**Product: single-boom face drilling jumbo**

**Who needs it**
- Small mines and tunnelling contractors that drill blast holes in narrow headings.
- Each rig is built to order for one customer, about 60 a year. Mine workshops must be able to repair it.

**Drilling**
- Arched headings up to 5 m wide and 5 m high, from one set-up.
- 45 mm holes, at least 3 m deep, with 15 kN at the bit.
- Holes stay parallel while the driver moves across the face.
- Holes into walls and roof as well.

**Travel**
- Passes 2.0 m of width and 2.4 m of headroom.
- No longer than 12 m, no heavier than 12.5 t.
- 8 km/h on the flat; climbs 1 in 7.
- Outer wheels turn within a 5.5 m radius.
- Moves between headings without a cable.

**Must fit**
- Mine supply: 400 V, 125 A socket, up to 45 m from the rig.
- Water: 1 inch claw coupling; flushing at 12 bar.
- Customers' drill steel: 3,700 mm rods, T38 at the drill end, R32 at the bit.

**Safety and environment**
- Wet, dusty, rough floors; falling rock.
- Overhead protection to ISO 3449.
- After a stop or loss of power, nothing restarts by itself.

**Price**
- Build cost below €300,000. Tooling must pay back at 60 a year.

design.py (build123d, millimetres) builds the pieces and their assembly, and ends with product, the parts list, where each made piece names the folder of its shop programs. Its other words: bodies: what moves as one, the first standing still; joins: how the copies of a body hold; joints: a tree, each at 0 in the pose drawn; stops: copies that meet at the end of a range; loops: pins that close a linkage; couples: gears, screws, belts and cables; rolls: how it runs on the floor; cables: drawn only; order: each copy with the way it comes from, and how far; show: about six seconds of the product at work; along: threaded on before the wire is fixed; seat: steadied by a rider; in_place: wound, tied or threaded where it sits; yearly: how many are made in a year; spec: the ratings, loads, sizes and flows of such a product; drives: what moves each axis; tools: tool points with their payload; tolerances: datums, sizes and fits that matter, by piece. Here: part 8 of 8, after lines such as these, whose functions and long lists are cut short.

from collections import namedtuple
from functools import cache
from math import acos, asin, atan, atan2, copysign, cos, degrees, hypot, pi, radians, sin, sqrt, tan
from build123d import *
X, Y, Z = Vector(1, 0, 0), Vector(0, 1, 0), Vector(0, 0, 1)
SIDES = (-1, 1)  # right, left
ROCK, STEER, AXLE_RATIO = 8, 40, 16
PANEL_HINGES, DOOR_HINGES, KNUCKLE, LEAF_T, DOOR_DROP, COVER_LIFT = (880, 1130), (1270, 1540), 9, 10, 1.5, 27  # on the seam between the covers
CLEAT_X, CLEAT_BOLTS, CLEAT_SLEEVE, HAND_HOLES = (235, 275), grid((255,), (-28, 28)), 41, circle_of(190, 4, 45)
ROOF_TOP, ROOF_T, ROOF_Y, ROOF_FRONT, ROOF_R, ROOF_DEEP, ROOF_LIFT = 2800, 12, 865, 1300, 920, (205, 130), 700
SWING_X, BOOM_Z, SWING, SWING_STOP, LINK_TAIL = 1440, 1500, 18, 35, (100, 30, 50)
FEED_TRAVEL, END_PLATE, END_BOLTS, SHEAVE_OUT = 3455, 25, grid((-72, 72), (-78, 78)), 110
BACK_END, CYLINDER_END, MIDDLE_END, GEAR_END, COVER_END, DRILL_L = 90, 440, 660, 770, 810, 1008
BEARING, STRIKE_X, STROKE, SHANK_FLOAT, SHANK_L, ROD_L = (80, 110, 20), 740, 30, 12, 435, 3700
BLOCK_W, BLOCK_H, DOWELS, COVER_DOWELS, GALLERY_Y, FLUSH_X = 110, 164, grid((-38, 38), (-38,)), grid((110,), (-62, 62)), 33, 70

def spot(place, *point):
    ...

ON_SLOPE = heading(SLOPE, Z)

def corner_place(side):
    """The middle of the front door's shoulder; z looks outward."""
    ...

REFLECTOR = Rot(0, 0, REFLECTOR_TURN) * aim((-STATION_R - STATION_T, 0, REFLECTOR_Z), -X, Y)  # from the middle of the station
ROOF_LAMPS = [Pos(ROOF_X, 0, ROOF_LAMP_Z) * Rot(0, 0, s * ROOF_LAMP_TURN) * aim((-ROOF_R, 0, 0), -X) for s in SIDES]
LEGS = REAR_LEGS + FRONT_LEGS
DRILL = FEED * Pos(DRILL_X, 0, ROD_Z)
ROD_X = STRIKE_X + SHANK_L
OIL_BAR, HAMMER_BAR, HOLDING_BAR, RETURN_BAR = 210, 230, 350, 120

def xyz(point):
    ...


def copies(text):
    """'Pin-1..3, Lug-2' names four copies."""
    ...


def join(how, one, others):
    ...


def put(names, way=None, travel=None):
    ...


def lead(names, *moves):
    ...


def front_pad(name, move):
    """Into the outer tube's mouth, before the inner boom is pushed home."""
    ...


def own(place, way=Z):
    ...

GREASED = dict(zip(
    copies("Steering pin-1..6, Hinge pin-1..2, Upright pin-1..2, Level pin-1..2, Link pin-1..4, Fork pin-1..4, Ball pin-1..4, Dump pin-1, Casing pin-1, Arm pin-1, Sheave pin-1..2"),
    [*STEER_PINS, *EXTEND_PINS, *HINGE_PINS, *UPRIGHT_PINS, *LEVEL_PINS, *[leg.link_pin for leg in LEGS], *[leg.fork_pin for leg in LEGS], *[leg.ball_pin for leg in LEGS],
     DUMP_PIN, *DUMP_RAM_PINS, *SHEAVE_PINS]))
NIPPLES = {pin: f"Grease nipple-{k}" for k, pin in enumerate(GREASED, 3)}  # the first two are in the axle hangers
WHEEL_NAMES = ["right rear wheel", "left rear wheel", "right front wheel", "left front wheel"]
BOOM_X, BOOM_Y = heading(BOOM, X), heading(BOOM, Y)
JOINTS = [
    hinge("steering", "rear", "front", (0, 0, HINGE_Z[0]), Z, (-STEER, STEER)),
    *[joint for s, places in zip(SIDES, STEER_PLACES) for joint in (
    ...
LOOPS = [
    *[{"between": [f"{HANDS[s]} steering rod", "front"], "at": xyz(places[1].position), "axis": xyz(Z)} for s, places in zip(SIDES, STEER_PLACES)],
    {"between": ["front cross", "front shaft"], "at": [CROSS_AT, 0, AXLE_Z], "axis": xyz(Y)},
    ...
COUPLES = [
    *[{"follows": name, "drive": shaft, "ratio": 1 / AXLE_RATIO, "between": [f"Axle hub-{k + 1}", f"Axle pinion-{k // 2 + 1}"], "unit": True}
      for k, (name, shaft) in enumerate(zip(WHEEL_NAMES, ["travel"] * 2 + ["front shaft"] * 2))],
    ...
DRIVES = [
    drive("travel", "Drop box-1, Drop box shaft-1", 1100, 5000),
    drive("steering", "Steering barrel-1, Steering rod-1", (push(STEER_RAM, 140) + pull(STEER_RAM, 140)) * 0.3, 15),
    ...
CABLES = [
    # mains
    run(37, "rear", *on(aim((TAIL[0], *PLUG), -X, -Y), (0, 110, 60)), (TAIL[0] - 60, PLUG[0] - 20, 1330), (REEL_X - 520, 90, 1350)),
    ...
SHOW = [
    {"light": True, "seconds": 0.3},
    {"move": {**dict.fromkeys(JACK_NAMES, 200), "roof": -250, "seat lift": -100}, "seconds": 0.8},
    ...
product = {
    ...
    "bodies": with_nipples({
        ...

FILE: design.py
        "right boom link": copies("Cylinder link-1, Small bush-1..4"),
        "left boom link": copies("Cylinder link-2, Small bush-5..8"),
        "swing link": copies("Cross link-1, Big bush-3..6"),
        "boom": copies("Outer tube-1, Boom end-1, Boom cheek-1..2, Boom doubler-1, Anchor cheek-1..2, Mouth plate-1, Saddle-1, Anchor lug-1..4, Hose guide-1..4, "
            "Telescope barrel-1, Lock nut M24-1, Wear pad-5..8, Bolt M8x25-21..26, Bolt M8x35-1..2, Level pin-1, Bolt M10x35-7..8, "
            "Tripod ball-1..2, Ball pin-1..2, Bolt M8x25-33..34"),
        "inner boom": copies("Telescope rod-1, Inner tube-1, Boom end-2, Boom cheek-3..4, Boom hood-1..2, Boom hood top-1, Saddle-2, Anchor lug-5..8, Wear pad-1..4, "
            "Bolt M8x25-13..20, Lock nut M24-2, Level pin-2, Bolt M10x35-9..10, Head ball-1..2, Ball pin-3..4, Bolt M8x25-35..36"),
        "tilt link": copies("Cross link-2, Big bush-7..10"),
        "head": copies("Head plate-1, Main lug-3..4, Hose guide-5..6, Plate rib-3..4, Swing stop-3..4, Lug web-3..4, Small lug-5..8, Link pin-3..4, "
            "Bolt M8x25-27..28, Upright pin-2, Bolt M10x35-11..12, Roll housing-1, Bolt M16x55-1..8"),
        "right head link": copies("Cylinder link-3, Small bush-9..12"),
        "left head link": copies("Cylinder link-4, Small bush-13..16"),
        "right boom barrel": copies("Tripod barrel-1"),
        "left boom barrel": copies("Tripod barrel-2"),
        "right boom rod": copies("Tripod rod-1, Fork pin-1, Bolt M8x25-29"),
        "left boom rod": copies("Tripod rod-2, Fork pin-2, Bolt M8x25-30"),
        "right head barrel": copies("Head barrel-1"),
        "left head barrel": copies("Head barrel-2"),
        "right head rod": copies("Head rod-1, Fork pin-3, Bolt M8x25-31"),
        "left head rod": copies("Head rod-2, Fork pin-4, Bolt M8x25-32"),
        "casing": copies("Roll shaft-1, Casing plate-1, Casing cheek-1..2, Bolt M16x60-1..8, Dump pin-1, Bolt M10x25-13..14, Casing pin-1, "
            "Bolt M8x25-38"),
        "holder": copies("Holder box-1, Holder cheek-1..2, Dump boss-1, Holder seat-1..2, Hose arm-1, Holder lug-1..2, Big bush-11..12, "
            "Steering pin-5, Bolt M8x25-37, Bolt M8x25-39, Slide shoe-1..4, Slide pad-1..4, Cap screw M10x70-1..8, Arm pin-1"),
        "extension barrel": copies("Extension barrel-1"),
        "extension rod": copies("Extension rod-1"),
        "dump barrel": copies("Dump barrel-1"),
        "dump rod": copies("Dump rod-1"),
        "feed": copies("Feed beam-1, Wear strip-1..16, Lug seat-1, Feed lug-1..2, Nut bar-1..2, Cap screw M10x35-1..4, Steering pin-6, "
            "Bolt M8x25-40, Feed buffer-1..4, Feed barrel-1, Beam end-1..2, Rear cheek-1..2, Rear cap-1, Rope tensioner-1..2, "
            "Barrel shoe-1..2, Cap screw M6x16-23..26, Lock nut M12-1..2, Nose cheek-1..2, Nose plate-1, Guide bush-2, Cap screw M6x30-3..4, Nose pad-1, "
            "Cap screw M12x50-1..8, Sheave pin-1..2, Bolt M8x20-7..8, Hose tray-1, Tray arm-1..3, Hose post-1, Hose hook-1, "
            "Bolt M10x16-10..17, Steady tensioner-1..2, Nut M8-1..4"),
        "drill": copies("Gear housing-1, Chuck bearing cup-1..2, Rotation motor-1, Cap screw M12x30-5..6, Dowel 10x20-1..5, Diamond pin-1..5, Gear cover-1, "
            "Pinion bearing-1..2, Bearing shim-1, Front plate-1, Dowel 16x32-1..3, Eye bolt-1..2, "
            "Middle housing-1, Damper liner-1, Accumulator-1..3, Small elbow-1..3, Drill cylinder-1, Rear guide-1, Front guide-1, "
            "Rear seal housing-1, Rear seal-1, Front seal housing-1, Front seal-1, Bias pin-1, Large plug-1..3, Medium plug-1..4, "
            "Small plug-1..4, Back head-1, O-ring 26x2.5-1..3, Oil elbow-1..2, Side rod-1..4, Side nut-1..12, Front head-1, "
            "Front bush-1, Flushing head-1, Cup seal-1..2, Water elbow-1, Stop ring-1, Cradle-1, Rope block-1, "
            "Cap screw M10x35-5..8, Rope terminal-1..2, Cap screw M12x30-7..10, Slide shoe-5..8, Slide pad-5..8, Cap screw M10x70-9..16"),
        "chuck": copies("Chuck-1, Chuck bearing cone-1..2, Driver-1, Chuck bush-1"),
        "pinion": copies("Rotation motor shaft-1, Pinion-1, Pinion bearing ring-1..2"),
        "damper": copies("Damper piston-1, O-ring 45x3-1, O-ring 67x3-1"),
        "piston": copies("Impact piston-1"),
        "valve": copies("Valve plunger-1"),
        "rod": copies("Shank-1, Coupling-1, Drill rod-1, Bit-1"),
        "steady": copies("Steady slide-1, Steady-1, Guide bush-1, Cap screw M6x30-1..2, Slide shoe-9..12, Slide pad-9..12, Cap screw M10x70-17..24, "
            "Steady pin-1, Drum slide-1, Drum pin-1, Tie bar-1, Cap screw M10x25-21..24"),
        "steady sheave": copies("Steady sheave-1"),
        "hose drum": copies("Hose drum-1"),
        "carrier": copies("Carrier cheek-1..2, Carrier pin-1..3, Feed rod-1"),
        "rear carrier sheave": copies("Carrier sheave-1, Sheave bush-1..2"),
        "front carrier sheave": copies("Carrier sheave-2, Sheave bush-3..4"),
        "rear sheave": copies("End sheave-1, Sheave bush-5..6"),
        "front sheave": copies("End sheave-2, Sheave bush-7..8"),
        "roof": copies("Roof rod-1..2, Roof plate-1, Roof post-1..2, Post cap-1..2, Roof beam-1..2, Rear fascia-1, Side fascia-1..2, Front fascia-1, "
            "Lamp-1..5, Lamp lens-1..5, Lock nut M10-1..2, Lock nut M24-5..6"),
    }),
    "joins": [
        *join("weld", "Rear side-1", "Hinge wall-1, Frame tie-1, Hinge plate-1..4, Rear steering lug-1..2, Motor deck-1, Reel pad-1, Tail plate-1, Bay floor-1, "
              "Belly plate-1, Mid bulkhead-1, Front bulkhead-1"),
        *join("weld", "Rear side-2", "Hinge wall-1, Frame tie-1, Hinge plate-1..4, Rear steering lug-3..4, Motor deck-1, Reel pad-2, Tail plate-1, Bay floor-2, "
              "Belly plate-1, Battery shelf-1, Mid bulkhead-2, Front bulkhead-1"),
        *join("weld", "Hinge wall-1", "Hinge plate-1..4"),
        *join("weld", "Hinge plate-1", "Hinge web-1..2"),
        *join("weld", "Hinge plate-2", "Hinge web-1..2, Steering stop-1..2"),
        *join("weld", "Hinge plate-3", "Hinge web-3..4"),
        *join("weld", "Hinge plate-4", "Hinge web-3..4"),
        *join("weld", "Rear side-2", "Lock lug-1..2"),
        *join("weld", "Front bulkhead-1", "Lock lug-1..2, Stowing lug-1..2"),
        *join("weld", "Cross plate-1", "Lock tongue-1..2"),
        *join("weld", "Neck web-1", "Front side-1..2, Boom bracket-1"),
        *[[f"Lock pin-{k}", f"Spring clip-{k}", "clamp"] for k in (1, 2)],
        ["Lock pin-1", "Lock lug-2", "rests"], ["Lock pin-2", "Stowing lug-2", "rests"],  # each hangs by its head
        *join("weld", "Frame tie-1", "Belly plate-1"),
        *join("weld", "Reel pad-1", "Reel bracket-1"),
        *join("weld", "Reel pad-2", "Reel bracket-2"),
        *join("weld", "Tail plate-1", "Hood frame-1, Right guard-1, Left guard-1, Cable guide-1"),
        *join("weld", "Bay floor-1", "Mid bulkhead-1, Right skirt-1"),
        *join("weld", "Bay floor-2", "Mid bulkhead-2, Left skirt-1"),
        *join("weld", "Battery shelf-1", "Battery frame-1"),
        *join("weld", "Mid bulkhead-1", "Wheel arch-1, Wing deck-1, Right skirt-1, Hood frame-1"),
        *join("weld", "Mid bulkhead-2", "Wheel arch-2, Wing deck-2, Left skirt-1, Hood frame-1"),
        *join("weld", "Front bulkhead-1", "Wing deck-1..2, Arch skirt-1..2, Hood frame-1"),
        *join("weld", "Wheel arch-1", "Wing deck-1, Right skirt-1, Arch skirt-1"),
        *join("weld", "Wheel arch-2", "Wing deck-2, Left skirt-1, Arch skirt-2"),
        *join("weld", "Hood frame-1", "Right guard-1, Left guard-1, Lifting eye-1..4, Hood rib-1..2, Hood strip-1..2"),
        *join("weld", "Hood rib-1", "Mid bulkhead-1, Front bulkhead-1"),
        *join("weld", "Hood rib-2", "Mid bulkhead-2, Front bulkhead-1"),
        *join("weld", "Bay wall-1", "Rear side-1, Mid bulkhead-1"),
        *join("weld", "Mid bulkhead-1", "Hinge bracket-1..4"),
        *join("weld", "Mid bulkhead-2", "Hinge bracket-5..8"),
        *join("weld", "Intake duct-1", "Duct floor-1, Engine cover-1"),
        *join("weld", "Engine cover-1", "Duct floor-1"),
        *join("weld", "Cross plate-1", "Front side-1..2, Hinge tongue-1..2, Front steering lug-1..4, Floor-1, Hinge gusset-1..2, Front skirt-1..2, "
              "Lower wall-1..2, Seat deck-1"),
        *join("weld", "Front side-1", "Front belly plate-1, Axle seat-1, Boom bracket-1, Beam tube-1..2, Floor-1"),
        *join("weld", "Front side-2", "Front belly plate-1, Axle seat-2, Boom bracket-1, Beam tube-1..2, Floor-1"),
        *join("weld", "Beam sole-1", "Beam tube-1..2, Beam tube end-1..2"),
        *join("weld", "Beam sole-2", "Beam tube-2, Beam tube end-1..2"),
        *join("weld", "Beam tube-1", "Beam tube end-1..2"),
        *join("weld", "Beam tube-2", "Beam tube end-1..2"),
        *join("weld", "Floor-1", "Hinge gusset-1..2, Front skirt-1..2, Step-1..2, Post sleeve-1..2, Lower wall-1..2, Dash-1"),
        *join("weld", "Hinge gusset-1", "Seat deck-1"),
        *join("weld", "Hinge gusset-2", "Seat deck-1"),
        *join("weld", "Post sleeve-1", "Lower wall-1, Seat deck-1, Station wall-1"),
        *join("weld", "Post sleeve-2", "Lower wall-2, Seat deck-1, Station wall-1"),
        *join("weld", "Lower wall-1", "Seat deck-1"),
        *join("weld", "Lower wall-2", "Seat deck-1"),
        *join("weld", "Seat deck-1", "Station wall-1"),
        *join("weld", "Station wall-1", "Station band-1"),
        *join("weld", "Dash-1", "Front side-1..2, Housing inner side-1..2, Housing cover-1..2, Housing side-1..2"),
        *join("weld", "Foot well-1", "Floor-1, Front side-1..2"),
        *join("weld", "Housing inner side-1", "Mudguard-1, Housing cover-1"),
        *join("weld", "Housing inner side-2", "Mudguard-2, Housing cover-2"),
        *join("weld", "Mudguard-1", "Housing cover-1, Housing side-1, Mudguard lip-1"),
        *join("weld", "Mudguard-2", "Housing cover-2, Housing side-2, Mudguard lip-2"),
        *join("weld", "Housing cover-1", "Housing side-1"),
        *join("weld", "Housing cover-2", "Housing side-2"),
        *join("weld", "Jack leg-1", "Leg sole-1"),
        *join("weld", "Jack sleeve-1", "Jack cap-1, Jack beam-1"),
        *join("weld", "Jack leg-2", "Leg sole-2"),
        *join("weld", "Jack sleeve-2", "Jack cap-2, Jack beam-2"),
        *join("weld", "Fuel tank-1", "Fuel tank end-1..2, Fuel tank lid-1"),
        *join("weld", "Fuel tank end-1", "Fuel tank lid-1"),
        *join("weld", "Fuel tank end-2", "Fuel tank lid-1"),
        *join("weld", "Oil tank-1", "Tank end-1..2, Tank baffle-1, Suction spigot-1, Oil tank lid-1"),
        *join("weld", "Tank end-1", "Oil tank lid-1"),
        *join("weld", "Tank end-2", "Oil tank lid-1"),
        *join("weld", "Hatch cover-1", "Filler-1"),
        *join("weld", "Hatch cover-2", "Filler-2"),
        *join("weld", "Cabinet-1", "Cabinet end-1..2, Door frame-1"),
        *join("weld", "Door frame-1", "Cabinet end-1..2"),
        *join("weld", "Reel shaft-1", "Reel cheek-1..2"),
        *join("weld", "Reel cheek-1", "Reel drum-1, Reel rim-1"),
        *join("weld", "Reel drum-1", "Reel cheek-2"),
        *join("weld", "Reel cheek-2", "Reel rim-2"),
        *join("weld", "Boom plate-1", "Main lug-1..2, Plate rib-1..2, Swing stop-1..2, Lug web-1..2, Small lug-1..4"),
        *join("weld", "Main lug-1", "Plate rib-1..2"),
        *join("weld", "Main lug-2", "Plate rib-1..2"),
        *join("weld", "Plate rib-1", "Small lug-1..2, Swing stop-1"),
        *join("weld", "Plate rib-2", "Small lug-3..4, Swing stop-2"),
        *join("weld", "Lug web-1", "Small lug-1..2"),
        *join("weld", "Lug web-2", "Small lug-3..4"),
        *join("weld", "Inner tube-1", "Boom end-2"),
        *join("weld", "Boom end-2", "Boom cheek-3..4, Boom hood-1..2"),
        *join("weld", "Boom hood-1", "Saddle-2, Boom hood top-1"),
        *join("weld", "Boom hood-2", "Saddle-2, Boom hood top-1"),
        *join("weld", "Saddle-2", "Anchor lug-5..8, Boom hood top-1"),
        *join("weld", "Outer tube-1", "Boom end-1, Boom doubler-1, Anchor cheek-1..2, Mouth plate-1, Hose guide-1..4"),
        *join("weld", "Boom end-1", "Boom cheek-1..2"),
        *join("weld", "Boom doubler-1", "Saddle-1"),
        *join("weld", "Saddle-1", "Anchor cheek-1..2, Anchor lug-1..4"),
        *join("weld", "Head plate-1", "Main lug-3..4, Hose guide-5..6, Plate rib-3..4, Swing stop-3..4, Lug web-3..4, Small lug-5..8"),
        *join("weld", "Main lug-3", "Plate rib-3..4"),
        *join("weld", "Main lug-4", "Plate rib-3..4"),
        *join("weld", "Plate rib-3", "Small lug-5..6, Swing stop-3"),
        *join("weld", "Plate rib-4", "Small lug-7..8, Swing stop-4"),
        *join("weld", "Lug web-3", "Small lug-5..6"),
        *join("weld", "Lug web-4", "Small lug-7..8"),
        *join("weld", "Casing plate-1", "Casing cheek-1..2"),
        *join("weld", "Holder box-1", "Holder cheek-1..2, Holder seat-1..2, Hose arm-1, Holder lug-1..2"),
        *join("weld", "Holder cheek-1", "Dump boss-1"),
        *join("weld", "Holder cheek-2", "Dump boss-1"),
        *join("weld", "Lug seat-1", "Feed lug-1..2"),
        *join("weld", "Steady slide-1", "Steady-1"),
        *join("weld", "Beam end-1", "Rear cheek-1..2"),
        *join("weld", "Rear cheek-1", "Rear cap-1"),
        *join("weld", "Rear cheek-2", "Rear cap-1"),
        *join("weld", "Beam end-2", "Nose cheek-1..2"),
        *join("weld", "Nose cheek-1", "Nose plate-1"),
        *join("weld", "Nose cheek-2", "Nose plate-1"),
        *join("weld", "Hose tray-1", "Tray arm-1..3, Hose post-1"),
        *join("weld", "Roof post-1", "Post cap-1"),
        *join("weld", "Roof post-2", "Post cap-2"),
        *join("weld", "Roof plate-1", "Roof post-1..2, Roof beam-1..2, Rear fascia-1, Side fascia-1..2, Front fascia-1"),
        *join("weld", "Roof beam-1", "Roof post-1..2"),
        *join("weld", "Rear fascia-1", "Side fascia-1..2"),
        *join("weld", "Side fascia-1", "Front fascia-1"),
        *join("weld", "Side fascia-2", "Front fascia-1"),
        *join("weld", "Right front door-1", "Hinge leaf-3..4, Door catch-1"),
        *join("weld", "Left front door-1", "Hinge leaf-7..8, Door catch-2"),
        *join("weld", "Right panel-1", "Hinge leaf-1..2"),
        *join("weld", "Left panel-1", "Hinge leaf-5..6"),
        *join("weld", "Right rear door-1", "Door lip-1"),
        *join("weld", "Left rear door-1", "Door lip-2"),
        *join("weld", "Hood top-1", "Cowl collar-1, Cowl stay-1..3"),
        *join("weld", "Cowl stay-1", "Cowl lid-1"),
        *join("weld", "Cowl stay-2", "Cowl lid-1"),
        *join("weld", "Cowl stay-3", "Cowl lid-1"),
        *join("press", "Axle hanger-1", "Axle bush-1"),
        *join("press", "Axle hanger-2", "Axle bush-2"),
        *join("press", "Hinge tongue-1", "Big bush-1"),
        *join("press", "Hinge tongue-2", "Big bush-2"),
        *[[f"Hinge bracket-{k}", f"Dowel 8x20-{k}", "press"] for k in range(1, 9)],
        *join("press", "Reel shaft-1", "Reel bearing ring-1..2"),
        *join("glue", "Floor-1", "Floor mat-1"),
        *join("press", "Cylinder link-1", "Small bush-1..4"),
        *join("press", "Cylinder link-2", "Small bush-5..8"),
        *join("press", "Cross link-1", "Big bush-3..6"),
        *join("press", "Cross link-2", "Big bush-7..10"),
        *join("press", "Cylinder link-3", "Small bush-9..12"),
        *join("press", "Cylinder link-4", "Small bush-13..16"),
        *join("press", "Dump boss-1", "Big bush-11..12"),
        *join("press", "Chuck-1", "Chuck bearing cone-1..2, Driver-1"),
        *join("press", "Pinion-1", "Pinion bearing ring-1..2"),
        *join("press", "Gear housing-1", "Dowel 10x20-1..2, Diamond pin-1..2, Dowel 16x32-1..2"),
        *join("press", "Gear cover-1", "Dowel 10x20-5, Diamond pin-5"),
        *join("press", "Rope block-1", "Dowel 16x32-3"),
        *join("press", "Middle housing-1", "Damper liner-1, Dowel 10x20-3, Diamond pin-3"),
        *join("press", "Drill cylinder-1", "Rear guide-1, Front guide-1, Rear seal housing-1, Front seal housing-1"),
        *join("press", "Back head-1", "Dowel 10x20-4, Diamond pin-4"),
        *join("press", "Front head-1", "Front bush-1"),
        *join("press", "Carrier cheek-1", "Carrier pin-1..3"),
        *join("press", "Carrier cheek-2", "Carrier pin-1..3"),
        *join("press", "Carrier sheave-1", "Sheave bush-1..2"),
        *join("press", "Carrier sheave-2", "Sheave bush-3..4"),
        *join("press", "End sheave-1", "Sheave bush-5..6"),
        *join("press", "End sheave-2", "Sheave bush-7..8"),
    ],
    "joints": JOINTS,
    "stops": [
        *[{"joint": "steering", "at": s * STEER, "between": ["Cross plate-1", f"Steering stop-{k}"]} for k, s in enumerate(SIDES, 1)],
        *[{"joint": "drill feed", "at": at, "between": ["Rope block-1", buffer]} for at, buffer in ((0, "Feed buffer-1"), (FEED_TRAVEL, "Feed buffer-3"))],
        *[{"joint": "boom swing", "at": s * SWING_STOP - SWING, "between": ["Cross link-1", f"Swing stop-{k}"]} for s, k in zip(SIDES, (2, 1))],
        *[{"joint": "head swing", "at": s * SWING_STOP + SWING, "between": ["Cross link-2", f"Swing stop-{k}"]} for s, k in zip(SIDES, (4, 3))],
    ],
    "loops": LOOPS,
    "couples": COUPLES,
    "drives": DRIVES,
    "cables": CABLES,

    "rolls": {"along": [1, 0, 0], "wheels": [[name, f"Tyre-{k}"] for k, name in enumerate(WHEEL_NAMES, 1)], "driven_by": WHEEL_NAMES[0]},
    "tools": [{"on": "Bit-1", "at": xyz(spot(DRILL, ROD_X + ROD_L + 36, 0, 0)), "payload_kg": 30}],
    "order": [
        *[{"group": pin.lower().replace("-", " "), "steps": [put(pin), put(NIPPLES[pin], own(place), 50)]} for pin, place in GREASED.items()],
        {"group": "rear frame", "steps": [
            put("Rear side-1"), put("Hinge wall-1", Z, 850), put("Rear side-2", Z, 850), put("Frame tie-1", Z, 850), put("Hinge plate-1", Z, 650),
            put("Hinge web-1..2", Z, 600),
            put("Hinge plate-2", Z, 550), put("Steering stop-1..2", Z, 550), put("Hinge plate-3", Z, 350),
            put("Hinge web-3..4", Z, 350), put("Hinge plate-4", Z, 300), put("Rear steering lug-1", Z, 500),
            put("Rear steering lug-2", Z, 400), put("Rear steering lug-3", Z, 500), put("Rear steering lug-4", Z, 400), put("Motor deck-1", Z, 250),
            put("Reel pad-1", Z, 50), put("Reel pad-2", Z, 50), put("Reel bracket-1", Z, 50), put("Reel bracket-2", Z, 200),
            put("Tail plate-1", Z, 850), put("Bay floor-1", -Y, 200), put("Bay floor-2", Y, 200), put("Belly plate-1", -X, 1450),
            put("Battery shelf-1", Z, 750), put("Battery frame-1", Z, 700), put("Mid bulkhead-1", Z, 1300), put("Mid bulkhead-2", Z, 1450),
            put("Bay wall-1", -Y, 700), put("Hinge bracket-1..4", -Y, 100), put("Hinge bracket-5..8", Y, 100),
            put("Front bulkhead-1", Z, 1450),
            put("Lock lug-1..2", X, 700), put("Stowing lug-1..2", X, 700), put("Wheel arch-1", Z, 1450), put("Wheel arch-2", Z, 1450), put("Wing deck-1", Z, 700),
            put("Wing deck-2", Z, 700), put("Right skirt-1", -Y, 200), put("Left skirt-1", Y, 200), put("Arch skirt-1", -Y, 50),
            put("Arch skirt-2", Y, 50), put("Hood rib-1..2", Z, 150), put("Hood frame-1", Z, 250), put("Hood strip-1..2", Z, 50),
            put("Right guard-1", Z, 1300), put("Left guard-1", Z, 1300),
            put("Lifting eye-1", Z, 50), put("Lifting eye-2", Z, 100), put("Lifting eye-3", Z, 300), put("Lifting eye-4", Z, 300),
            put("Cable guide-1", Z, 800), lead("Dowel 8x20-1..4", Z * 25, -Y * 50), lead("Dowel 8x20-5..8", Z * 25, Y * 50),
        ]},
        {"group": "axle hanger 1", "steps": [
            put("Axle hanger-1"), put("Axle bush-1", X, 100), put("Grease nipple-1", -Z, 50),
        ]},
        {"group": "axle hanger 2", "steps": [
            put("Axle hanger-2"), put("Axle bush-2", X, 100), put("Grease nipple-2", -Z, 50),
        ]},
        {"group": "rear axle", "steps": [
            put("Axle-1, Axle pinion-1, Axle hub-1..2"), put("@axle hanger 1", -X, 100), put("@axle hanger 2", X, 150),
        ]},
        {"group": "front frame", "steps": [
            put("Cross plate-1"), put("Front side-1", Z, 700), put("Front side-2", Z, 1350), put("Front belly plate-1", Z, 1300),
            put("Hinge tongue-1", Z, 1050), put("Hinge tongue-2", Z, 800), put("Front steering lug-1", Z, 950), put("Front steering lug-2", Z, 900),
            put("Front steering lug-3", Z, 950), put("Front steering lug-4", Z, 900), put("Axle seat-1", -Y, 200), put("Axle seat-2", Y, 200),
            put("Neck web-1", Z, 1000), put("Boom bracket-1", Z, 700),
            put("Lock tongue-1..2", -X, 300), put("Beam sole-1", Z, 1150), put("Beam sole-2", -Y, 1200), put("Beam tube-1", Z, 1100),
            put("Beam tube-2", -Y, 1200), put("Beam tube end-1", Z, 1400), put("Beam tube end-2", Z, 1400), put("Floor-1", Z, 1100),
            put("Foot well-1", Z, 1100),
            put("Hinge gusset-1", Z, 1050), put("Hinge gusset-2", Z, 1050), put("Front skirt-1", -Y, 550), put("Front skirt-2", Y, 550),
            put("Step-1", -Y, 300), put("Step-2", Y, 300), put("Post sleeve-1", Z, 1050), put("Post sleeve-2", Z, 1200), put("Lower wall-1", Z, 1200),
            put("Lower wall-2", Z, 1200), put("Seat deck-1", Z, 850), put("Station wall-1", Z, 800), put("Station band-1", Z, 200),
            put("Dash-1", Z, 1200), put("Housing inner side-1", Z, 950), put("Housing inner side-2", Z, 950), put("Mudguard-1", -Y, 350),
            put("Mudguard-2", Y, 350), put("Housing cover-1", Z, 900), put("Housing cover-2", Z, 900), put("Housing side-1", Z, 950),
            put("Housing side-2", Z, 950), put("Mudguard lip-1", Z, 1300), put("Mudguard lip-2", Z, 1300), put("Big bush-1", -Z, 400),
            put("Big bush-2", Z, 950),
        ]},
        {"group": "jack leg 1", "steps": [
            put("Jack leg-1"), put("Leg sole-1", -Y, 150),
        ]},
        {"group": "front jack 1", "steps": [
            put("Jack sleeve-1"), put("Jack cap-1", Z, 50), put("Jack beam-1", Z, 400), put("Front jack barrel-1, Front jack rod-1", -Z, 700),
            put("@jack leg 1", -Z, 700), put("Jack foot-3", -Z, 50),
        ]},
        {"group": "jack leg 2", "steps": [
            put("Jack leg-2"), put("Leg sole-2", Y, 150),
        ]},
        {"group": "front jack 2", "steps": [
            put("Jack sleeve-2"), put("Jack cap-2", Z, 50), put("Jack beam-2", Z, 600), put("Front jack barrel-2, Front jack rod-2", -Z, 700),
            put("@jack leg 2", -Z, 700), put("Jack foot-4", -Z, 50),
        ]},
        {"group": "diesel", "steps": [
            put("Diesel-1"), put("Travel pump-1", Z, 600), put("Bolt M12x40-1..4", -X, 250),
        ]},
        {"group": "engine cover", "steps": [
            put("Engine cover-1"), put("Intake duct-1", -Z, 350), put("Duct floor-1", -Z, 350),
        ]},
        *[{"group": f"hatch {k}", "steps": [put(f"Hatch cover-{k}"), put(f"Filler-{k}", Z, 50)]} for k in (1, 2)],
        {"group": "fuel tank", "steps": [
            put("Fuel tank-1"), put("Fuel tank end-1", Z, 400), put("Fuel tank end-2", Z, 400), put("Fuel tank lid-1", Z, 50),
            put("Fuel cock-1", Z, 400), put("Drain valve-1", -Z, 50), put("Hatch gasket-1", Z, 50), put("@hatch 1", Z, 50), put("Cap screw M8x20-1..6", Z, 100),
        ]},
        {"group": "pump unit", "steps": [
            put("Main motor-1"), put("Drilling pumps-1", -Y, 400), put("Bolt M12x40-5..8", -Z, 400),
        ]},
        {"group": "oil tank", "steps": [
            put("Oil tank-1"), put("Tank end-1", Z, 400), put("Tank end-2", Z, 450), put("Tank baffle-1", Z, 400), put("Suction spigot-1", -Y, 50), put("Oil tank lid-1", Z, 50),
            put("Return filter-1", Z, 350),
            put("Cap screw M10x25-17..20", Z, 200), put("Oil sensor-1", Z, 450), put("Drain valve-2", -Z, 50), put("Hatch gasket-2", Z, 200),
            put("@hatch 2", Z, 200), put("Cap screw M8x20-7..12", Z, 200),
        ]},
        {"group": "cabinet door", "steps": [
            put("Cabinet door-1"), put("Breaker handle-1", -Y, 300), put("Thin nut M16-1", Y, 300),
        ]},
        {"group": "cabinet", "steps": [
            put("Cabinet-1"), put("Cabinet end-1", Z, 500), put("Cabinet end-2", Z, 500), put("Door frame-1", -Y, 50), put("Small gland-1..10", Y, 50),
            put("Large gland-1", Y, 100), put("Large gland-2", -X, 100), put("Twin gland-1", X, 100), put("Gland nut-1", -Y, 450),
            lead("Gland nut-2", X * 100, -Y * 400), lead("Gland nut-3", -X * 100, -Y * 150), put("Contactor-1..4", -Y, 450), put("Main breaker-1", -Y, 450),
            put("Transformer-1", -Y, 450), put("Starter timer-1", -Y, 450), put("Transformer breaker-1", -Y, 450), put("Auxiliary breaker-1", -Y, 450),
            put("Safety relay-1", -Y, 450), put("Start relay-1", -Y, 450),
            put("Cap screw M6x16-1..22", -Y, 450), put("Earth stud-1", -Y, 450), put("Board pillar-1..6", -Y, 450), put("Relay board-1", -Y, 400),
            put("Cap screw M3x8-1..6", -Y, 450), put("Door gasket-1", -Y, 50), put("@cabinet door", -Y, 300), put("Cap screw M8x16-1..10", -Y, 100),
        ]},
        {"group": "reel", "steps": [
            put("Reel shaft-1"), put("Reel cheek-1", Y, 200), put("Reel drum-1", -Y, 450), put("Reel cheek-2", -Y, 200), put("Reel rim-1", Y, 200),
            put("Reel rim-2", -Y, 200),
            lead("Cable cleat-1", -X * 35, Vector(-100, 0, HAND_HOLES[0][1]), Y * 300), put("Cap screw M8x25-7..8", Y, 250),
            {"put": copies("Trailing cable-1"), "in_place": "wound"}, put("Reel bearing-1, Reel bearing ring-1", -Y, 100),
            put("Reel bearing-2, Reel bearing ring-2", Y, 100),
        ]},
        {"group": "rear cylinder link 1", "steps": [
            put("Cylinder link-1"), put("Small bush-1", -Z, 50), put("Small bush-2", Z, 50), put("Small bush-3", own(LEGS[0].fork_pin), 100),
            put("Small bush-4", -own(LEGS[0].fork_pin), 100),
        ]},
        {"group": "rear cylinder link 2", "steps": [
            put("Cylinder link-2"), put("Small bush-5", -Z, 50), put("Small bush-6", Z, 50), put("Small bush-7", -own(LEGS[1].fork_pin), 100),
            put("Small bush-8", own(LEGS[1].fork_pin), 100),
        ]},
        {"group": "boom plate", "steps": [
            put("Boom plate-1"), put("Main lug-1", Z, 350), put("Main lug-2", Z, 100), put("Plate rib-1", Z, 650), put("Plate rib-2", Z, 650),
            put("Swing stop-1..2", X, 250),
            put("Lug web-1", Z, 600), put("Lug web-2", Z, 600), put("Small lug-1", -Y, 200), put("Small lug-2", Z, 500), put("Small lug-3", Y, 200),
            put("Small lug-4", Z, 500), put("@rear cylinder link 1", -Y, 200), put("@rear cylinder link 2", Y, 150), put("@link pin 1", Z, 650),
            put("@link pin 2", Z, 650), put("Bolt M8x25-11..12", Z, 450),
        ]},
        {"group": "foot link", "steps": [
            put("Cross link-1"), put("Big bush-3", -Z, 100), put("Big bush-4", Z, 100), put("Big bush-5", -BOOM_Y, 150),
            put("Big bush-6", BOOM_Y, 100),
        ]},
        {"group": "inner boom", "steps": [
            put("Inner tube-1"), put("Boom end-2", Z, 250), put("Boom cheek-3", Z, 250), put("Boom cheek-4", Z, 250), put("Boom hood-1", Z, 250),
            put("Boom hood-2", Z, 250), put("Saddle-2", Z, 50), put("Boom hood top-1", Z, 50),
            put("Anchor lug-5", Z, 50), put("Anchor lug-6", Z, 200), put("Anchor lug-7", Z, 200),
            put("Anchor lug-8", Z, 200), put("Wear pad-1", Z, 250), put("Wear pad-2", Z, 400), put("Wear pad-3", Y, 950), put("Wear pad-4", Z, 400),
            lead("Bolt M8x25-13..14", -Z * 45, -X * 200), lead("Bolt M8x25-15..16", BOOM_Y * 25, -X * 200), lead("Bolt M8x25-17..18", Z * 45, -X * 200),
            lead("Bolt M8x25-19", -BOOM_Y * 45, -X * 100), lead("Bolt M8x25-20", -BOOM_Y * 75, -X * 200),
        ]},
        {"group": "boom", "steps": [
            put("Outer tube-1"), put("Boom end-1", Z, 250), put("Boom cheek-1", Z, 250), put("Boom cheek-2", Z, 250), put("Boom doubler-1", Y, 550),
            put("Mouth plate-1", Y, 250), put("Anchor cheek-1", -BOOM_Y, 700), put("Anchor cheek-2", BOOM_Y, 700),
            put("Saddle-1", -Z, 100), put("Anchor lug-1", -Z, 200), put("Anchor lug-2", -Z, 200),
            put("Anchor lug-3", -Z, 200), put("Anchor lug-4", -Z, 200), put("Hose guide-1", Z, 200), put("Hose guide-2", Z, 200),
            put("Hose guide-3", Z, 200), put("Hose guide-4", Z, 200), put("Telescope barrel-1, Telescope rod-1", BOOM_X, 2200),
            put("Lock nut M24-1", -BOOM_X, 300), put("@inner boom", BOOM_X, 2300),
            front_pad("Wear pad-5", Z * 250), front_pad("Wear pad-6", Z * 400), front_pad("Wear pad-7", -Z * 250), front_pad("Wear pad-8", Z * 400),
            put("Lock nut M24-2", BOOM_X, 300), put("Bolt M8x25-21..22", Z, 250), put("Bolt M8x25-23..24", -BOOM_Y, 800),
            put("Bolt M8x25-25..26", BOOM_Y, 250), put("Bolt M8x35-1..2", -Z, 250),
        ]},
        {"group": "head link", "steps": [
            put("Cross link-2"), put("Big bush-7", Z, 100), put("Big bush-8", -Z, 100), put("Big bush-9", -BOOM_Y, 100),
            put("Big bush-10", BOOM_Y, 150),
        ]},
        {"group": "front cylinder link 1", "steps": [
            put("Cylinder link-3"), put("Small bush-9", Z, 50), put("Small bush-10", -Z, 50), put("Small bush-11", -own(LEGS[1].fork_pin), 100),
            put("Small bush-12", own(LEGS[1].fork_pin), 100),
        ]},
        {"group": "front cylinder link 2", "steps": [
            put("Cylinder link-4"), put("Small bush-13", Z, 50), put("Small bush-14", -Z, 50), put("Small bush-15", own(LEGS[0].fork_pin), 100),
            put("Small bush-16", -own(LEGS[0].fork_pin), 100),
        ]},
        {"group": "head", "steps": [
            put("Head plate-1"), put("Main lug-3", Z, 350), put("Main lug-4", Y, 400), put("Hose guide-5", -Y, 150), put("Hose guide-6", Y, 150),
            put("Plate rib-3", Z, 650), put("Plate rib-4", Z, 650), put("Swing stop-3..4", -X, 250),
            put("Lug web-3", Z, 250), put("Lug web-4", Z, 250), put("Small lug-5", Z, 100),
            put("Small lug-6", -Y, 200), put("Small lug-7", Z, 100), put("Small lug-8", Y, 200), put("@front cylinder link 1", Y, 650),
            put("@front cylinder link 2", Y, 250), put("@link pin 3", -Z, 650), put("@link pin 4", -Z, 650), put("Bolt M8x25-27..28", -Z, 450),
        ]},
        {"group": "casing", "steps": [
            put("Casing plate-1"), put("Casing cheek-1", Z, 450), put("Casing cheek-2", Z, 450),
        ]},
        {"group": "holder", "steps": [
            put("Holder box-1"), put("Holder cheek-1", Z, 700), put("Holder cheek-2", Z, 700), put("Dump boss-1", Y, 300), put("Holder seat-1", Z, 50),
            put("Holder seat-2", Z, 50), put("Hose arm-1", Z, 550), put("Holder lug-1", Y, 200), put("Holder lug-2", Y, 150),
            put("Big bush-11", -Y, 250), put("Big bush-12", Y, 100), put("Extension barrel-1, Extension rod-1", X, 1600),
            put("@steering pin 5", -Y, 400), put("Bolt M8x25-37", -Y, 350), put("Slide shoe-1", Z, 50), put("Slide shoe-2", Z, 100),
            put("Slide shoe-3", Z, 100), put("Slide shoe-4", Z, 100), put("Slide pad-1", X, 1800), put("Slide pad-2", X, 1800),
            put("Slide pad-3", X, 350), put("Slide pad-4", X, 350), put("Cap screw M10x70-1..8", Z, 100),
        ]},
        {"group": "feed lug", "steps": [
            put("Lug seat-1"), put("Feed lug-1", Y, 150), put("Feed lug-2", Y, 50),
        ]},
        {"group": "feed beam", "steps": [
            put("Feed beam-1"), put("Wear strip-1", X, 4900), put("Wear strip-2", X, 4900), put("Wear strip-3", X, 4900), put("Wear strip-4", X, 4900),
            put("Wear strip-5", X, 3700), put("Wear strip-6", X, 3700), put("Wear strip-7", X, 3700), put("Wear strip-8", X, 3700),
            put("Wear strip-9", X, 2500), put("Wear strip-10", X, 2500), put("Wear strip-11", X, 2500), put("Wear strip-12", X, 2500),
            put("Wear strip-13", X, 1300), put("Wear strip-14", X, 1300), put("Wear strip-15", X, 1300), put("Wear strip-16", X, 1300),
            put("@feed lug", X, 900), put("Nut bar-1", X, 900), put("Nut bar-2", X, 900), lead("Cap screw M10x35-1..2", -Z * 45, -Y * 150),
            put("Cap screw M10x35-3..4", -Z, 350),
        ]},
        {"group": "chuck", "steps": [
            put("Chuck-1"), put("Chuck bearing cup-1, Chuck bearing cone-1", -X, 50), put("Chuck bearing cup-2, Chuck bearing cone-2", X, 50),
            put("Driver-1", X, 100), put("Chuck bush-1", -X, 100),
        ]},
        {"group": "damper", "steps": [
            put("Damper piston-1"), put("O-ring 45x3-1", X, 150), put("O-ring 67x3-1", X, 100),
        ]},
        {"group": "middle housing", "steps": [
            put("Middle housing-1"), put("Damper liner-1", X, 100), put("@damper", X, 150), put("Accumulator-1", -Y, 50), put("Small elbow-1", Z, 50),
        ]},
        {"group": "rear seal", "steps": [
            put("Rear seal housing-1"), put("Rear seal-1", X, 50),
        ]},
        {"group": "front seal", "steps": [
            put("Front seal housing-1"), put("Front seal-1", -X, 50),
        ]},
        {"group": "percussion cylinder", "steps": [
            put("Drill cylinder-1"), put("Impact piston-1", X, 400), put("Rear guide-1", -X, 100), put("Front guide-1", X, 400),
            put("@rear seal", -X, 50), put("@front seal", X, 350), put("Valve plunger-1", -X, 200), put("Bias pin-1", -X, 100),
            put("Accumulator-2", -Y, 50), put("Accumulator-3", Y, 50), put("Large plug-1", -Y, 100), put("Large plug-2", Y, 100),
            put("Large plug-3", Z, 50), put("Medium plug-1", Z, 50), put("Medium plug-2", Z, 50), put("Medium plug-3", X, 350),
            put("Medium plug-4", X, 350), put("Small plug-1", Z, 50), put("Small plug-2", Y, 100), put("Small plug-3", Z, 50),
            put("Small plug-4", Z, 50),
        ]},
        {"group": "back head", "steps": [
            put("Back head-1"), put("Dowel 10x20-4, Diamond pin-4", X, 50), put("O-ring 26x2.5-1..3", X, 50), put("Oil elbow-1", -X, 50), put("Oil elbow-2", -X, 50),
        ]},
        {"group": "flushing head", "steps": [
            put("Flushing head-1"), put("Cup seal-1", -X, 50), put("Cup seal-2", X, 50),
        ]},
        {"group": "front head", "steps": [
            put("Front head-1"), put("Front bush-1", X, 100), put("@flushing head", -X, 150), put("Stop ring-1", -X, 50),
        ]},
        {"group": "cradle", "steps": [
            put("Cradle-1"), put("Rope block-1", Y, 200), put("Cap screw M10x35-5..8", Z, 50), put("Rope terminal-1", -X, 350),
            put("Rope terminal-2", X, 350), put("Dowel 16x32-3", Z, 50), put("Eye bolt-1..2", Z, 50),
        ]},
        {"group": "pinion", "steps": [
            put("Pinion-1"), put("Pinion bearing-1, Pinion bearing ring-1", -X, 50),
        ]},
        {"group": "gear cover", "steps": [
            put("Gear cover-1"), put("Bearing shim-1", -X, 50), put("Dowel 10x20-5, Diamond pin-5", X, 50),
        ]},
        {"group": "drill on its cradle", "steps": [
            put("Gear housing-1"), put("@pinion", X, 150), put("@chuck", X, 100), put("Pinion bearing-2, Pinion bearing ring-2", X, 50),
            put("Rotation motor-1, Rotation motor shaft-1", -X, 150), put("Cap screw M12x30-5..6", -X, 200), put("Dowel 10x20-1, Diamond pin-1", X, 50), put("@gear cover", X, 50),
            put("Dowel 10x20-2, Diamond pin-2", -X, 200), put("@middle housing", -X, 200), put("Dowel 10x20-3, Diamond pin-3", -X, 50), put("@percussion cylinder", -X, 350),
            put("@back head", -X, 50), put("Side rod-1", X, 850), put("Side rod-2", X, 900),
            put("Side rod-3", X, 900), put("Side rod-4", X, 900), put("Side nut-1..4", -X, 50), put("Side nut-5..8", X, 100),
            put("Small elbow-2", Z, 50), put("Shank-1", X, 150), put("@front head", X, 400), put("Front plate-1", X, 400),
            put("Side nut-9..12", X, 400), put("Water elbow-1", Y, 150), put("Small elbow-3", Z, 100),
            put("@cradle", -Z, 100), put("Cap screw M12x30-7..10", -Z, 100), put("Dowel 16x32-1..2", -Z, 100),
            put("Slide shoe-5", -Y, 100), put("Slide shoe-6", Y, 100),
            put("Slide shoe-7", -Y, 100), put("Slide shoe-8", Y, 100), put("Slide pad-5", X, 1200), put("Slide pad-6", X, 1200),
            put("Slide pad-7", X, 550), put("Slide pad-8", X, 550), put("Cap screw M10x70-9..16", -Z, 100),
        ]},
        {"group": "steady", "steps": [
            put("Steady slide-1"), put("Steady-1", Z, 50), put("Guide bush-1", -X, 350), put("Cap screw M6x30-1..2", -X, 350),
            put("Slide shoe-9", Y, 350), put("Slide shoe-10", Y, 100), put("Slide pad-9", X, 350), put("Slide pad-10", X, 350),
            put("Cap screw M10x70-17..20", -Z, 100), put("Steady sheave-1", Z, 200), put("Steady pin-1", Z, 200),
        ]},
        {"group": "hose drum", "steps": [
            put("Drum slide-1"), put("Slide shoe-11", Y, 350), put("Slide shoe-12", Y, 100), put("Slide pad-11", X, 200), put("Slide pad-12", X, 200),
            put("Cap screw M10x70-21..24", -Z, 100), put("Hose drum-1", Z, 50), put("Drum pin-1", Z, 250),
        ]},
        {"group": "carrier sheave 1", "steps": [
            put("Carrier sheave-1"), put("Sheave bush-1", Y, 150), put("Sheave bush-2", Y, 50),
        ]},
        {"group": "carrier sheave 2", "steps": [
            put("Carrier sheave-2"), put("Sheave bush-3", Y, 150), put("Sheave bush-4", Y, 50),
        ]},
        {"group": "rear end", "steps": [
            put("Beam end-1"), put("Rear cheek-1", Z, 200), put("Rear cheek-2", Z, 200), put("Rear cap-1", Z, 200), put("Rope tensioner-1", X, 150),
            lead("Lock nut M12-1", -X * 35, Z * 100),
        ]},
        {"group": "feed cylinder", "steps": [
            put("Carrier cheek-1"), put("Carrier pin-1", Y, 50), put("Carrier pin-2", Y, 150), put("Carrier pin-3", Y, 150),
            put("@carrier sheave 1", Y, 150), put("@carrier sheave 2", Y, 150), put("Feed barrel-1, Feed rod-1", Y, 150),
            put("Carrier cheek-2", Y, 50),
            put("Barrel shoe-1..2", Z, 150), lead("Cap screw M6x16-23..26", X * 25, Z * 150), put("@rear end", -X, 150),
        ]},
        {"group": "nose", "steps": [
            put("Beam end-2"), put("Nose cheek-1", Z, 200), put("Nose cheek-2", Z, 400), put("Nose plate-1", Z, 400), put("Guide bush-2", -X, 250),
            put("Cap screw M6x30-3..4", -X, 250), put("Rope tensioner-2", -X, 150), lead("Lock nut M12-2", X * 35, Z * 250), put("Nose pad-1", X, 50),
        ]},
        {"group": "end sheave 1", "steps": [
            put("End sheave-1"), put("Sheave bush-5", -Y, 100), put("Sheave bush-6", -Y, 50),
        ]},
        {"group": "end sheave 2", "steps": [
            put("End sheave-2"), put("Sheave bush-7", Y, 100), put("Sheave bush-8", Y, 50),
        ]},
        *[{"group": f"steady tensioner {k}", "steps": [put(f"Steady tensioner-{k}"), put(f"Nut M8-{2 * k - 1}", -X * s, 50)]} for k, s in enumerate(SIDES, 1)],
        {"group": "hose tray", "steps": [
            put("Hose tray-1"), put("Tray arm-1", Y, 150), put("Tray arm-2", Y, 250), put("Tray arm-3", Y, 250), put("Hose post-1", Z, 100),
            lead("@steady tensioner 1", -X * 50, Z * 250), lead("Nut M8-2", X * 50, Z * 250), lead("@steady tensioner 2", X * 50, Z * 250), lead("Nut M8-4", -X * 50, Z * 250),
        ]},
        {"group": "post 1", "steps": [
            put("Roof post-1"), put("Post cap-1", Z, 100),
        ]},
        {"group": "post 2", "steps": [
            put("Roof post-2"), put("Post cap-2", Z, 100),
        ]},
        {"group": "roof", "steps": [
            put("Roof plate-1"), put("@post 1", -Y, 150), put("@post 2", Y, 150), put("Roof beam-1", X, 1150), put("Roof beam-2", -Y, 1600),
            put("Rear fascia-1", -Y, 1750), put("Side fascia-1", -Y, 50), put("Side fascia-2", Y, 50), put("Front fascia-1", X, 150),
            put("Lamp-1, Lamp lens-1", own(ROOF_LAMPS[0]), 50), put("Lamp-2, Lamp lens-2", own(ROOF_LAMPS[1]), 150),
            put("Lamp-3, Lamp lens-3", X, 150), put("Lamp-4, Lamp lens-4", X, 150), put("Lamp-5, Lamp lens-5", X, 150),
            lead("Lock nut M10-1", -own(ROOF_LAMPS[0]) * 25, -Z * 1300), lead("Lock nut M10-2", -own(ROOF_LAMPS[1]) * 25, -Z * 1300),
        ]},
        {"group": "right panel", "steps": [
            put("Right panel-1"), put("Hinge leaf-1..2", X, 100), put("Latch-1, Latch handle-1", -Y, 50), put("Thin nut M16-2", Y, 150),
            put("Short cam-1", Y, 150), put("Cap screw M6x8-1", Y, 150),
        ]},
        {"group": "left panel", "steps": [
            put("Left panel-1"), put("Hinge leaf-5..6", X, 100), put("Latch-3, Latch handle-3", Y, 50), put("Thin nut M16-3", -Y, 150),
            put("Short cam-2", -Y, 150), put("Cap screw M6x8-3", -Y, 150),
        ]},
        {"group": "right front door", "steps": [
            put("Right front door-1"), put("Hinge leaf-3..4", -X, 100), put("Door catch-1", Y, 150), put("Corner plate-1", Z, 250),
            put("Button screw M6x10-1..2", -own(corner_place(-1)), 150),
        ]},
        {"group": "left front door", "steps": [
            put("Left front door-1"), put("Hinge leaf-7..8", -X, 100), put("Door catch-2", -Y, 150),
        ]},
        {"group": "right rear door", "steps": [
            put("Right rear door-1"), put("Door lip-1", Y, 150),
        ]},
        {"group": "left rear door", "steps": [
            put("Left rear door-1"), put("Door lip-2", -Y, 150),
        ]},
        {"group": "hood top", "steps": [
            put("Hood top-1"), put("Cowl collar-1", Z, 50), put("Cowl stay-1", Z, 100), put("Cowl stay-2", Z, 150), put("Cowl stay-3", Z, 150),
            put("Cowl lid-1", Z, 100),
        ]},
        put("@rear frame"), put("Drop box-1, Drop box shaft-1", -Z, 500), put("Bolt M16x50-1..4", X, 800), put("@rear axle", -Z, 300),
        put("Bolt M16x50-5..8", -Y, 700), put("Bolt M16x50-9..12", Y, 700), put("Rear cardan-1", -Z, 250),
        lead("Cap screw M10x25-1", X * 45, Y * 60, -Z * 250), lead("Cap screw M10x25-2", X * 45, -Y * 60, -Z * 250),
        lead("Cap screw M10x25-3..4", X * 45, -Z * 150), lead("Cap screw M10x25-5", -X * 45, Y * 60, -Z * 250),
        lead("Cap screw M10x25-6", -X * 45, -Y * 60, -Z * 250), lead("Cap screw M10x25-7..8", -X * 45, -Z * 150),
        put("Steering barrel-1, Steering rod-1", X, 1000), put("Steering barrel-2, Steering rod-2", X, 1000), put("@steering pin 1", -Z, 550),
        put("@steering pin 2", -Z, 550), put("Bolt M8x25-1..2", -Z, 450), put("@front frame", -Y, 1800), put("@hinge pin 1", -Z, 400),
        put("@hinge pin 2", Z, 1100), put("Bolt M10x25-1..2", -Z, 350), put("Bolt M10x25-3..4", Z, 1000), put("@steering pin 3", -Z, 550),
        lead("@steering pin 4", -Z * 100, Y * 700), put("Bolt M8x25-3", -Z, 450), lead("Bolt M8x25-4", -Z * 30, Y * 700), put("Axle-2, Axle pinion-2, Axle hub-3..4", -Z, 350),
        put("Bolt M20x65-1..4", -Z, 350), put("Cardan input-1, Cardan cross-1..2, Cardan sleeve-1, Cardan slip-1, Cardan output-1", -Z, 250),
        lead("Cap screw M10x25-9", X * 100, Y * 900), lead("Cap screw M10x25-10", X * 100, -Y * 900), lead("Cap screw M10x25-11", X * 45, -Y * 900),
        lead("Cap screw M10x25-12", X * 45, Y * 900), lead("Cap screw M10x25-13", -X * 45, Y * 60, -Z * 250),
        lead("Cap screw M10x25-14", -X * 45, -Y * 60, -Z * 250), lead("Cap screw M10x25-15..16", -X * 45, -Z * 150), put("Rim-1, Tyre-1", -Y, 300),
        put("Rim-2, Tyre-2", Y, 300), put("Rim-3, Tyre-3", -Y, 300), put("Rim-4, Tyre-4", Y, 300), put("Bolt M20x40-1..8", -Y, 150),
        put("Bolt M20x40-9..16", Y, 150), put("Bolt M20x40-17..24", -Y, 150), put("Bolt M20x40-25..32", Y, 150),
        lead("Rear jack barrel-1, Rear jack rod-1", Z * 813, -Y * 250), lead("Rear jack barrel-2, Rear jack rod-2", Z * 813, Y * 250),
        lead("Bolt M12x35-1", Z * 45, -X * 1150), put("Bolt M12x35-2", Z, 1550), lead("Bolt M12x35-3..4", Z * 45, -X * 1300),
        put("Bolt M12x35-5", Z, 1550), lead("Bolt M12x35-6..8", Z * 45, -X * 1300), put("Jack foot-1", -Z, 50), put("Jack foot-2", -Z, 50),
        put("Beam barrel-1, Beam rod-1", -Y, 1550), put("Beam barrel-2, Beam rod-2", Y, 1550), put("@front jack 1", -Y, 1500),
        put("@front jack 2", Y, 1500), put("Beam pin-1", X, 200), put("Beam pin-2", X, 200), put("Bolt M8x20-1..2", X, 50),
        lead("Engine mount-1..4", Z * 470, -Y * 600), lead("@diesel", Z * 60, -Y * 20, Z * 410, -Y * 600), put("Bolt M10x35-1..4", Z, 1550),
        put("@engine cover", -Y, 650), lead("Bolt M8x12-1..4", Z * 25, -Y * 650), lead("Bolt M8x12-5..6", -X * 25, -Y * 200),
        lead("@fuel tank", Z * 60, Y * 20, Z * 410, Y * 600), put("Bolt M10x20-1..4", Z, 1550),
        put("Brake valve-1", Z, 1550), put("Cap screw M8x25-5..6", Z, 1550),
        lead("Bolt M10x16-1", Z * 25, -X * 60, -Z * 1050), lead("Battery-1", Z * 25, Y * 600), lead("Battery-2", Z * 25, Y * 450), put("Battery clamp-1", Y, 650),
        lead("Bolt M8x200-1..2", Z * 300, -Y * 1600), lead("Isolator-1", Z * 25, Y * 200), put("@pump unit", Z, 1350),
        put("Bolt M16x40-1..8", Z, 1000), put("@oil tank", Y, 550), put("@cabinet", -Y, 500), lead("Bolt M10x16-2..4", Z * 25, -Y * 500),
        put("Bolt M10x16-5", Z, 800), lead("Bolt M10x16-6..7", Z * 25, -Y * 1700), put("Bolt M10x16-8", Z, 800),
        lead("Bolt M10x16-9", Z * 25, Y * 150), put("Water booster-1", -Y, 500), put("Compressor-1", Y, 500),
        lead("Bolt M10x25-5..8", Z * 45, -Y * 500), lead("Bolt M10x25-9..10", Z * 45, Y * 500), lead("Bolt M10x25-11..12", Z * 45, -Y * 1700),
        put("@reel", Z, 1300), put("Bolt M16x50-13..16", Z, 750), put("Reel motor-1, Reel motor shaft-1", Y, 650),
        put("Slip ring-1, Slip ring shaft-1", -Y, 650), lead("Cap screw M12x30-1..2", -Y * 45, Z * 700), put("Cap screw M12x30-3..4", Y, 600),
        lead("Oil cooler-1", -X * 110, Y * 300), lead("Cap screw M8x25-1..4", -X * 100, Y * 200),
        put("Floor mat-1", Z, 1350), lead("Pedal-1", Z * 430, -X * 280, -Y * 900),
        lead("Bolt M8x20-5", Z * 430, -X * 200, -Y * 900), lead("Bolt M8x20-6", Z * 430, -X * 200, Y * 1000),
        lead("Brake pedal-1", Z * 430, -X * 280, Y * 900), lead("Bolt M8x20-9..10", Z * 430, -X * 200, Y * 1000),
        lead("Seat base-1, Seat-1", Z * 25, X * 70, Z * 1300), lead("Bolt M10x20-5..6", Z * 45, X * 470, Z * 1300),
        lead("Bolt M10x20-7..8", Z * 45, X * 170, Z * 1300), put("Valve bank-1", Z, 300), put("Valve bank-2", Y, 850),
        lead("Bolt M8x25-5..6", -X * 45, Z * 250), lead("Bolt M8x25-7", -X * 45, Y * 450), lead("Bolt M8x25-8", -X * 45, Z * 500),
        put("Drilling valve-1", Z, 300), lead("Bolt M8x25-9..10", -X * 30, -Y * 450), put("Flushing valve-1", Z, 300), lead("Cap screw M8x16-11..12", -X * 25, Y * 85, -X * 300, Z * 300),
        put("Steering unit-1", Z, 650), lead("Bolt M8x20-3..4", -X * 45, Z * 500), lead("Switch box-1", -X * 10, -Y * 600), put("Extinguisher-1", Z, 850),
        lead("Extinguisher-2", -X * 157, -Y * 400), lead("Bolt M8x16-1", -X * 25, -Y * 200), lead("Bolt M8x16-2", -X * 25, Z * 550),
        lead("Bolt M8x16-3..4", -X * 25, -Y * 350), lead("Stop button-1", -X * 45, -Y * 300), lead("Stop button-2", -X * 10, Y * 1200),
        lead("Monitor-1", -X * 130, Z * 450), lead("Lock nut M10-4", X * 30, Z * 400), put("Camera-2..3", X, 600), lead("Horn-1", X * 60, Z * 700),
        put("@boom plate", Z, 950), put("Bolt M20x70-1..10", X, 950), put("@foot link", X, 800), put("@upright pin 1", Z, 650),
        put("Bolt M10x35-5..6", Z, 350), put("@boom", Z, 800), put("@level pin 1", -BOOM_Y, 1150), put("Bolt M10x35-7..8", -BOOM_Y, 950),
        put("@head link", Z, 600), put("@level pin 2", -BOOM_Y, 1000), put("Bolt M10x35-9..10", -BOOM_Y, 850), put("@head", X, 350),
        put("@upright pin 2", -Z, 1700), put("Bolt M10x35-11..12", -Z, 1400), lead("Tripod barrel-1, Tripod rod-1, Tripod ball-1", -Z * 157, X * 2850),
        lead("Tripod barrel-2, Tripod rod-2, Tripod ball-2", -Z * 157, X * 2850), put("Head barrel-1, Head rod-1, Head ball-1", Z, 300),
        put("Head barrel-2, Head rod-2, Head ball-2", Z, 300), put("@fork pin 1", own(LEGS[0].fork_pin), 900),
        lead("@fork pin 2", own(LEGS[1].fork_pin) * 157, Z * 850), put("@fork pin 3", -own(LEGS[1].fork_pin), 1400),
        put("@fork pin 4", -own(LEGS[0].fork_pin), 300), put("Bolt M8x25-29", own(LEGS[0].fork_pin), 750),
        lead("Bolt M8x25-30", own(LEGS[1].fork_pin) * 45, Z * 800), put("Bolt M8x25-31", -own(LEGS[1].fork_pin), 1300),
        put("Bolt M8x25-32", -own(LEGS[0].fork_pin), 150), put("@ball pin 1", -BOOM_Y, 1400), put("@ball pin 2", BOOM_Y, 800),
        put("@ball pin 3", -BOOM_Y, 1400), put("@ball pin 4", BOOM_Y, 800), put("Bolt M8x25-33", -BOOM_Y, 1300), put("Bolt M8x25-34", BOOM_Y, 700),
        put("Bolt M8x25-35", -BOOM_Y, 1300), put("Bolt M8x25-36", BOOM_Y, 700), put("Roll housing-1, Roll shaft-1", Z, 500),
        lead("Bolt M16x55-1..4", X * 75, Z * 300), lead("Bolt M16x55-5..6", X * 75, -Y * 1800), lead("Bolt M16x55-7..8", X * 75, Y * 300),
        put("@casing", Z, 650), put("Bolt M16x60-1..8", X, 450), put("@holder", Z, 600), put("@dump pin 1", -Y, 2000),
        put("Bolt M10x25-13..14", -Y, 1650), put("Dump barrel-1, Dump rod-1", Vector(0.0491, 0, -0.9988), 1500), put("@casing pin 1", -Y, 2000),
        put("@arm pin 1", -Y, 1950), put("Bolt M8x25-38..39", -Y, 1700), put("@feed beam", X, 4050), put("@steering pin 6", -Y, 1850),
        put("Bolt M8x25-40", -Y, 1800), put("Feed buffer-1", Z, 50), put("Feed buffer-2", Z, 50), put("@drill on its cradle", X, 4700),
        put("@steady", X, 2000), put("Feed buffer-3", Z, 250), put("Feed buffer-4", Z, 250), put("@hose drum", -X, 5750), put("Tie bar-1", Y, 200),
        put("Cap screw M10x25-21..22", -Z, 2300), lead("Cap screw M10x25-23..24", -Z * 45, Y * 200), put("@feed cylinder", -X, 9800),
        put("@nose", X, 150), lead("Cap screw M12x50-1..2", -X * 75, Y * 300), lead("Cap screw M12x50-3..4", -X * 75, -Y * 1750),
        lead("Cap screw M12x50-5..8", X * 75, Z * 450), put("@end sheave 1", -Z, 2300), put("@end sheave 2", -Z, 2300), put("@sheave pin 1", Y, 400),
        put("@sheave pin 2", -Y, 1900), put("Bolt M8x20-7", Y, 300), put("Bolt M8x20-8", -Y, 1750), put("@hose tray", -Y, 1750),
        put("Hose hook-1", -Y, 1750), put("Bolt M10x16-10..15", -Y, 1750), lead("Bolt M10x16-16..17", -Y * 45, X * 4000),
        lead("Coupling-1", X * 100, Z * 150), put("Drill rod-1", X, 3750), put("Bit-1", X, 150), put("Roof barrel-1, Roof rod-1", Z, 1900),
        put("Roof barrel-2, Roof rod-2", Z, 2200), put("Lock nut M24-3..4", -Z, 700), put("@roof", Z, 1350), put("Lock nut M24-5..6", Z, 100),
        lead("@right panel", Z * COVER_LIFT, -Y * 200), lead("@left panel", Z * COVER_LIFT, Y * 200), put("Arch panel-1", -Y, 50), put("Arch panel-2", Y, 50),
        put("Button screw M10x12-1..2", -Y, 50), put("Button screw M10x12-3..4", Y, 400), put("Latch-2, Latch handle-2", -Y, 50), put("Latch-4, Latch handle-4", Y, 400),
        lead("Long cam-1", Y * 5, Z * 220, -Y * 100), lead("Long cam-2", -Y * 5, Z * 220, Y * 100),
        lead("Cap screw M6x8-2", Y * 550, X * 60, -Z * 1050), lead("Cap screw M6x8-4", -Y * 550, X * 60, -Z * 1050), put("Water inlet-1", -Y, 50),
        lead("@right front door", Z * COVER_LIFT, -Y * 200), lead("@left front door", Z * COVER_LIFT, Y * 200),
        lead("@right rear door", Z * 22, -Y * 150), lead("@left rear door", Z * 22, Y * 150), put("Right tail door-1", Z, 1600),
        put("Left tail door-1", Z, 1600), lead("@hood top", Z * 100, -X * 2800), put("Button screw M10x16-1..6", Z, 1000),
        put("Button screw M10x16-7..14", ON_SLOPE, 1150), put("Beacon-1", ON_SLOPE, 1150), put("Lamp-6, Lamp lens-6", -X, 100),
        put("Lamp-7, Lamp lens-7", -X, 150), put("Tail lamp-1", -X, 100), put("Tail lamp-2", -X, 100), put("Tail lamp-3", -X, 100),
        put("Tail lamp-4", -X, 100), put("Stop button-3", -X, 100), put("Mains plug-1", -X, 100),
        put("Camera-1", -X, 300), lead("Lock bar-1", X * 120, Y * 1000), lead("Lock pin-1..2", Z * 90, X * 100, Y * 1000),
        lead("Spring clip-1..2", Y * 45, -Z * 560),
        put("Reflector-1", own(REFLECTOR), 300), lead("Lock nut M10-3", -own(REFLECTOR) * 100, X * 400, -Y * 400),
    ],
    "tolerances": {"together": [["Cradle", "Gear housing"]]},  # reamed from below, through the cradle; these dowels go in after the screws
    "show": SHOW,
    "spec": {"grams": 11_100_000, "size": [None, None, ROOF_TOP],  # with its oil, fuel and hoses
             "loads": [{"on": "Bit-1", "newtons": 15000, "way": [-1, 0, 0], "at": xyz(spot(DRILL, ROD_X + ROD_L + 36, 0, 0))},
                       {"in": "Drill cylinder-1", "bar": HAMMER_BAR}],
             "flows": [{"of": "water", "bar": 12, "in": xyz(spot(DRILL, COVER_END + FLUSH_X, 45, 0)), "out": xyz(spot(DRILL, ROD_X + ROD_L + 30, 0, 0)), "bore": 8}]},
}
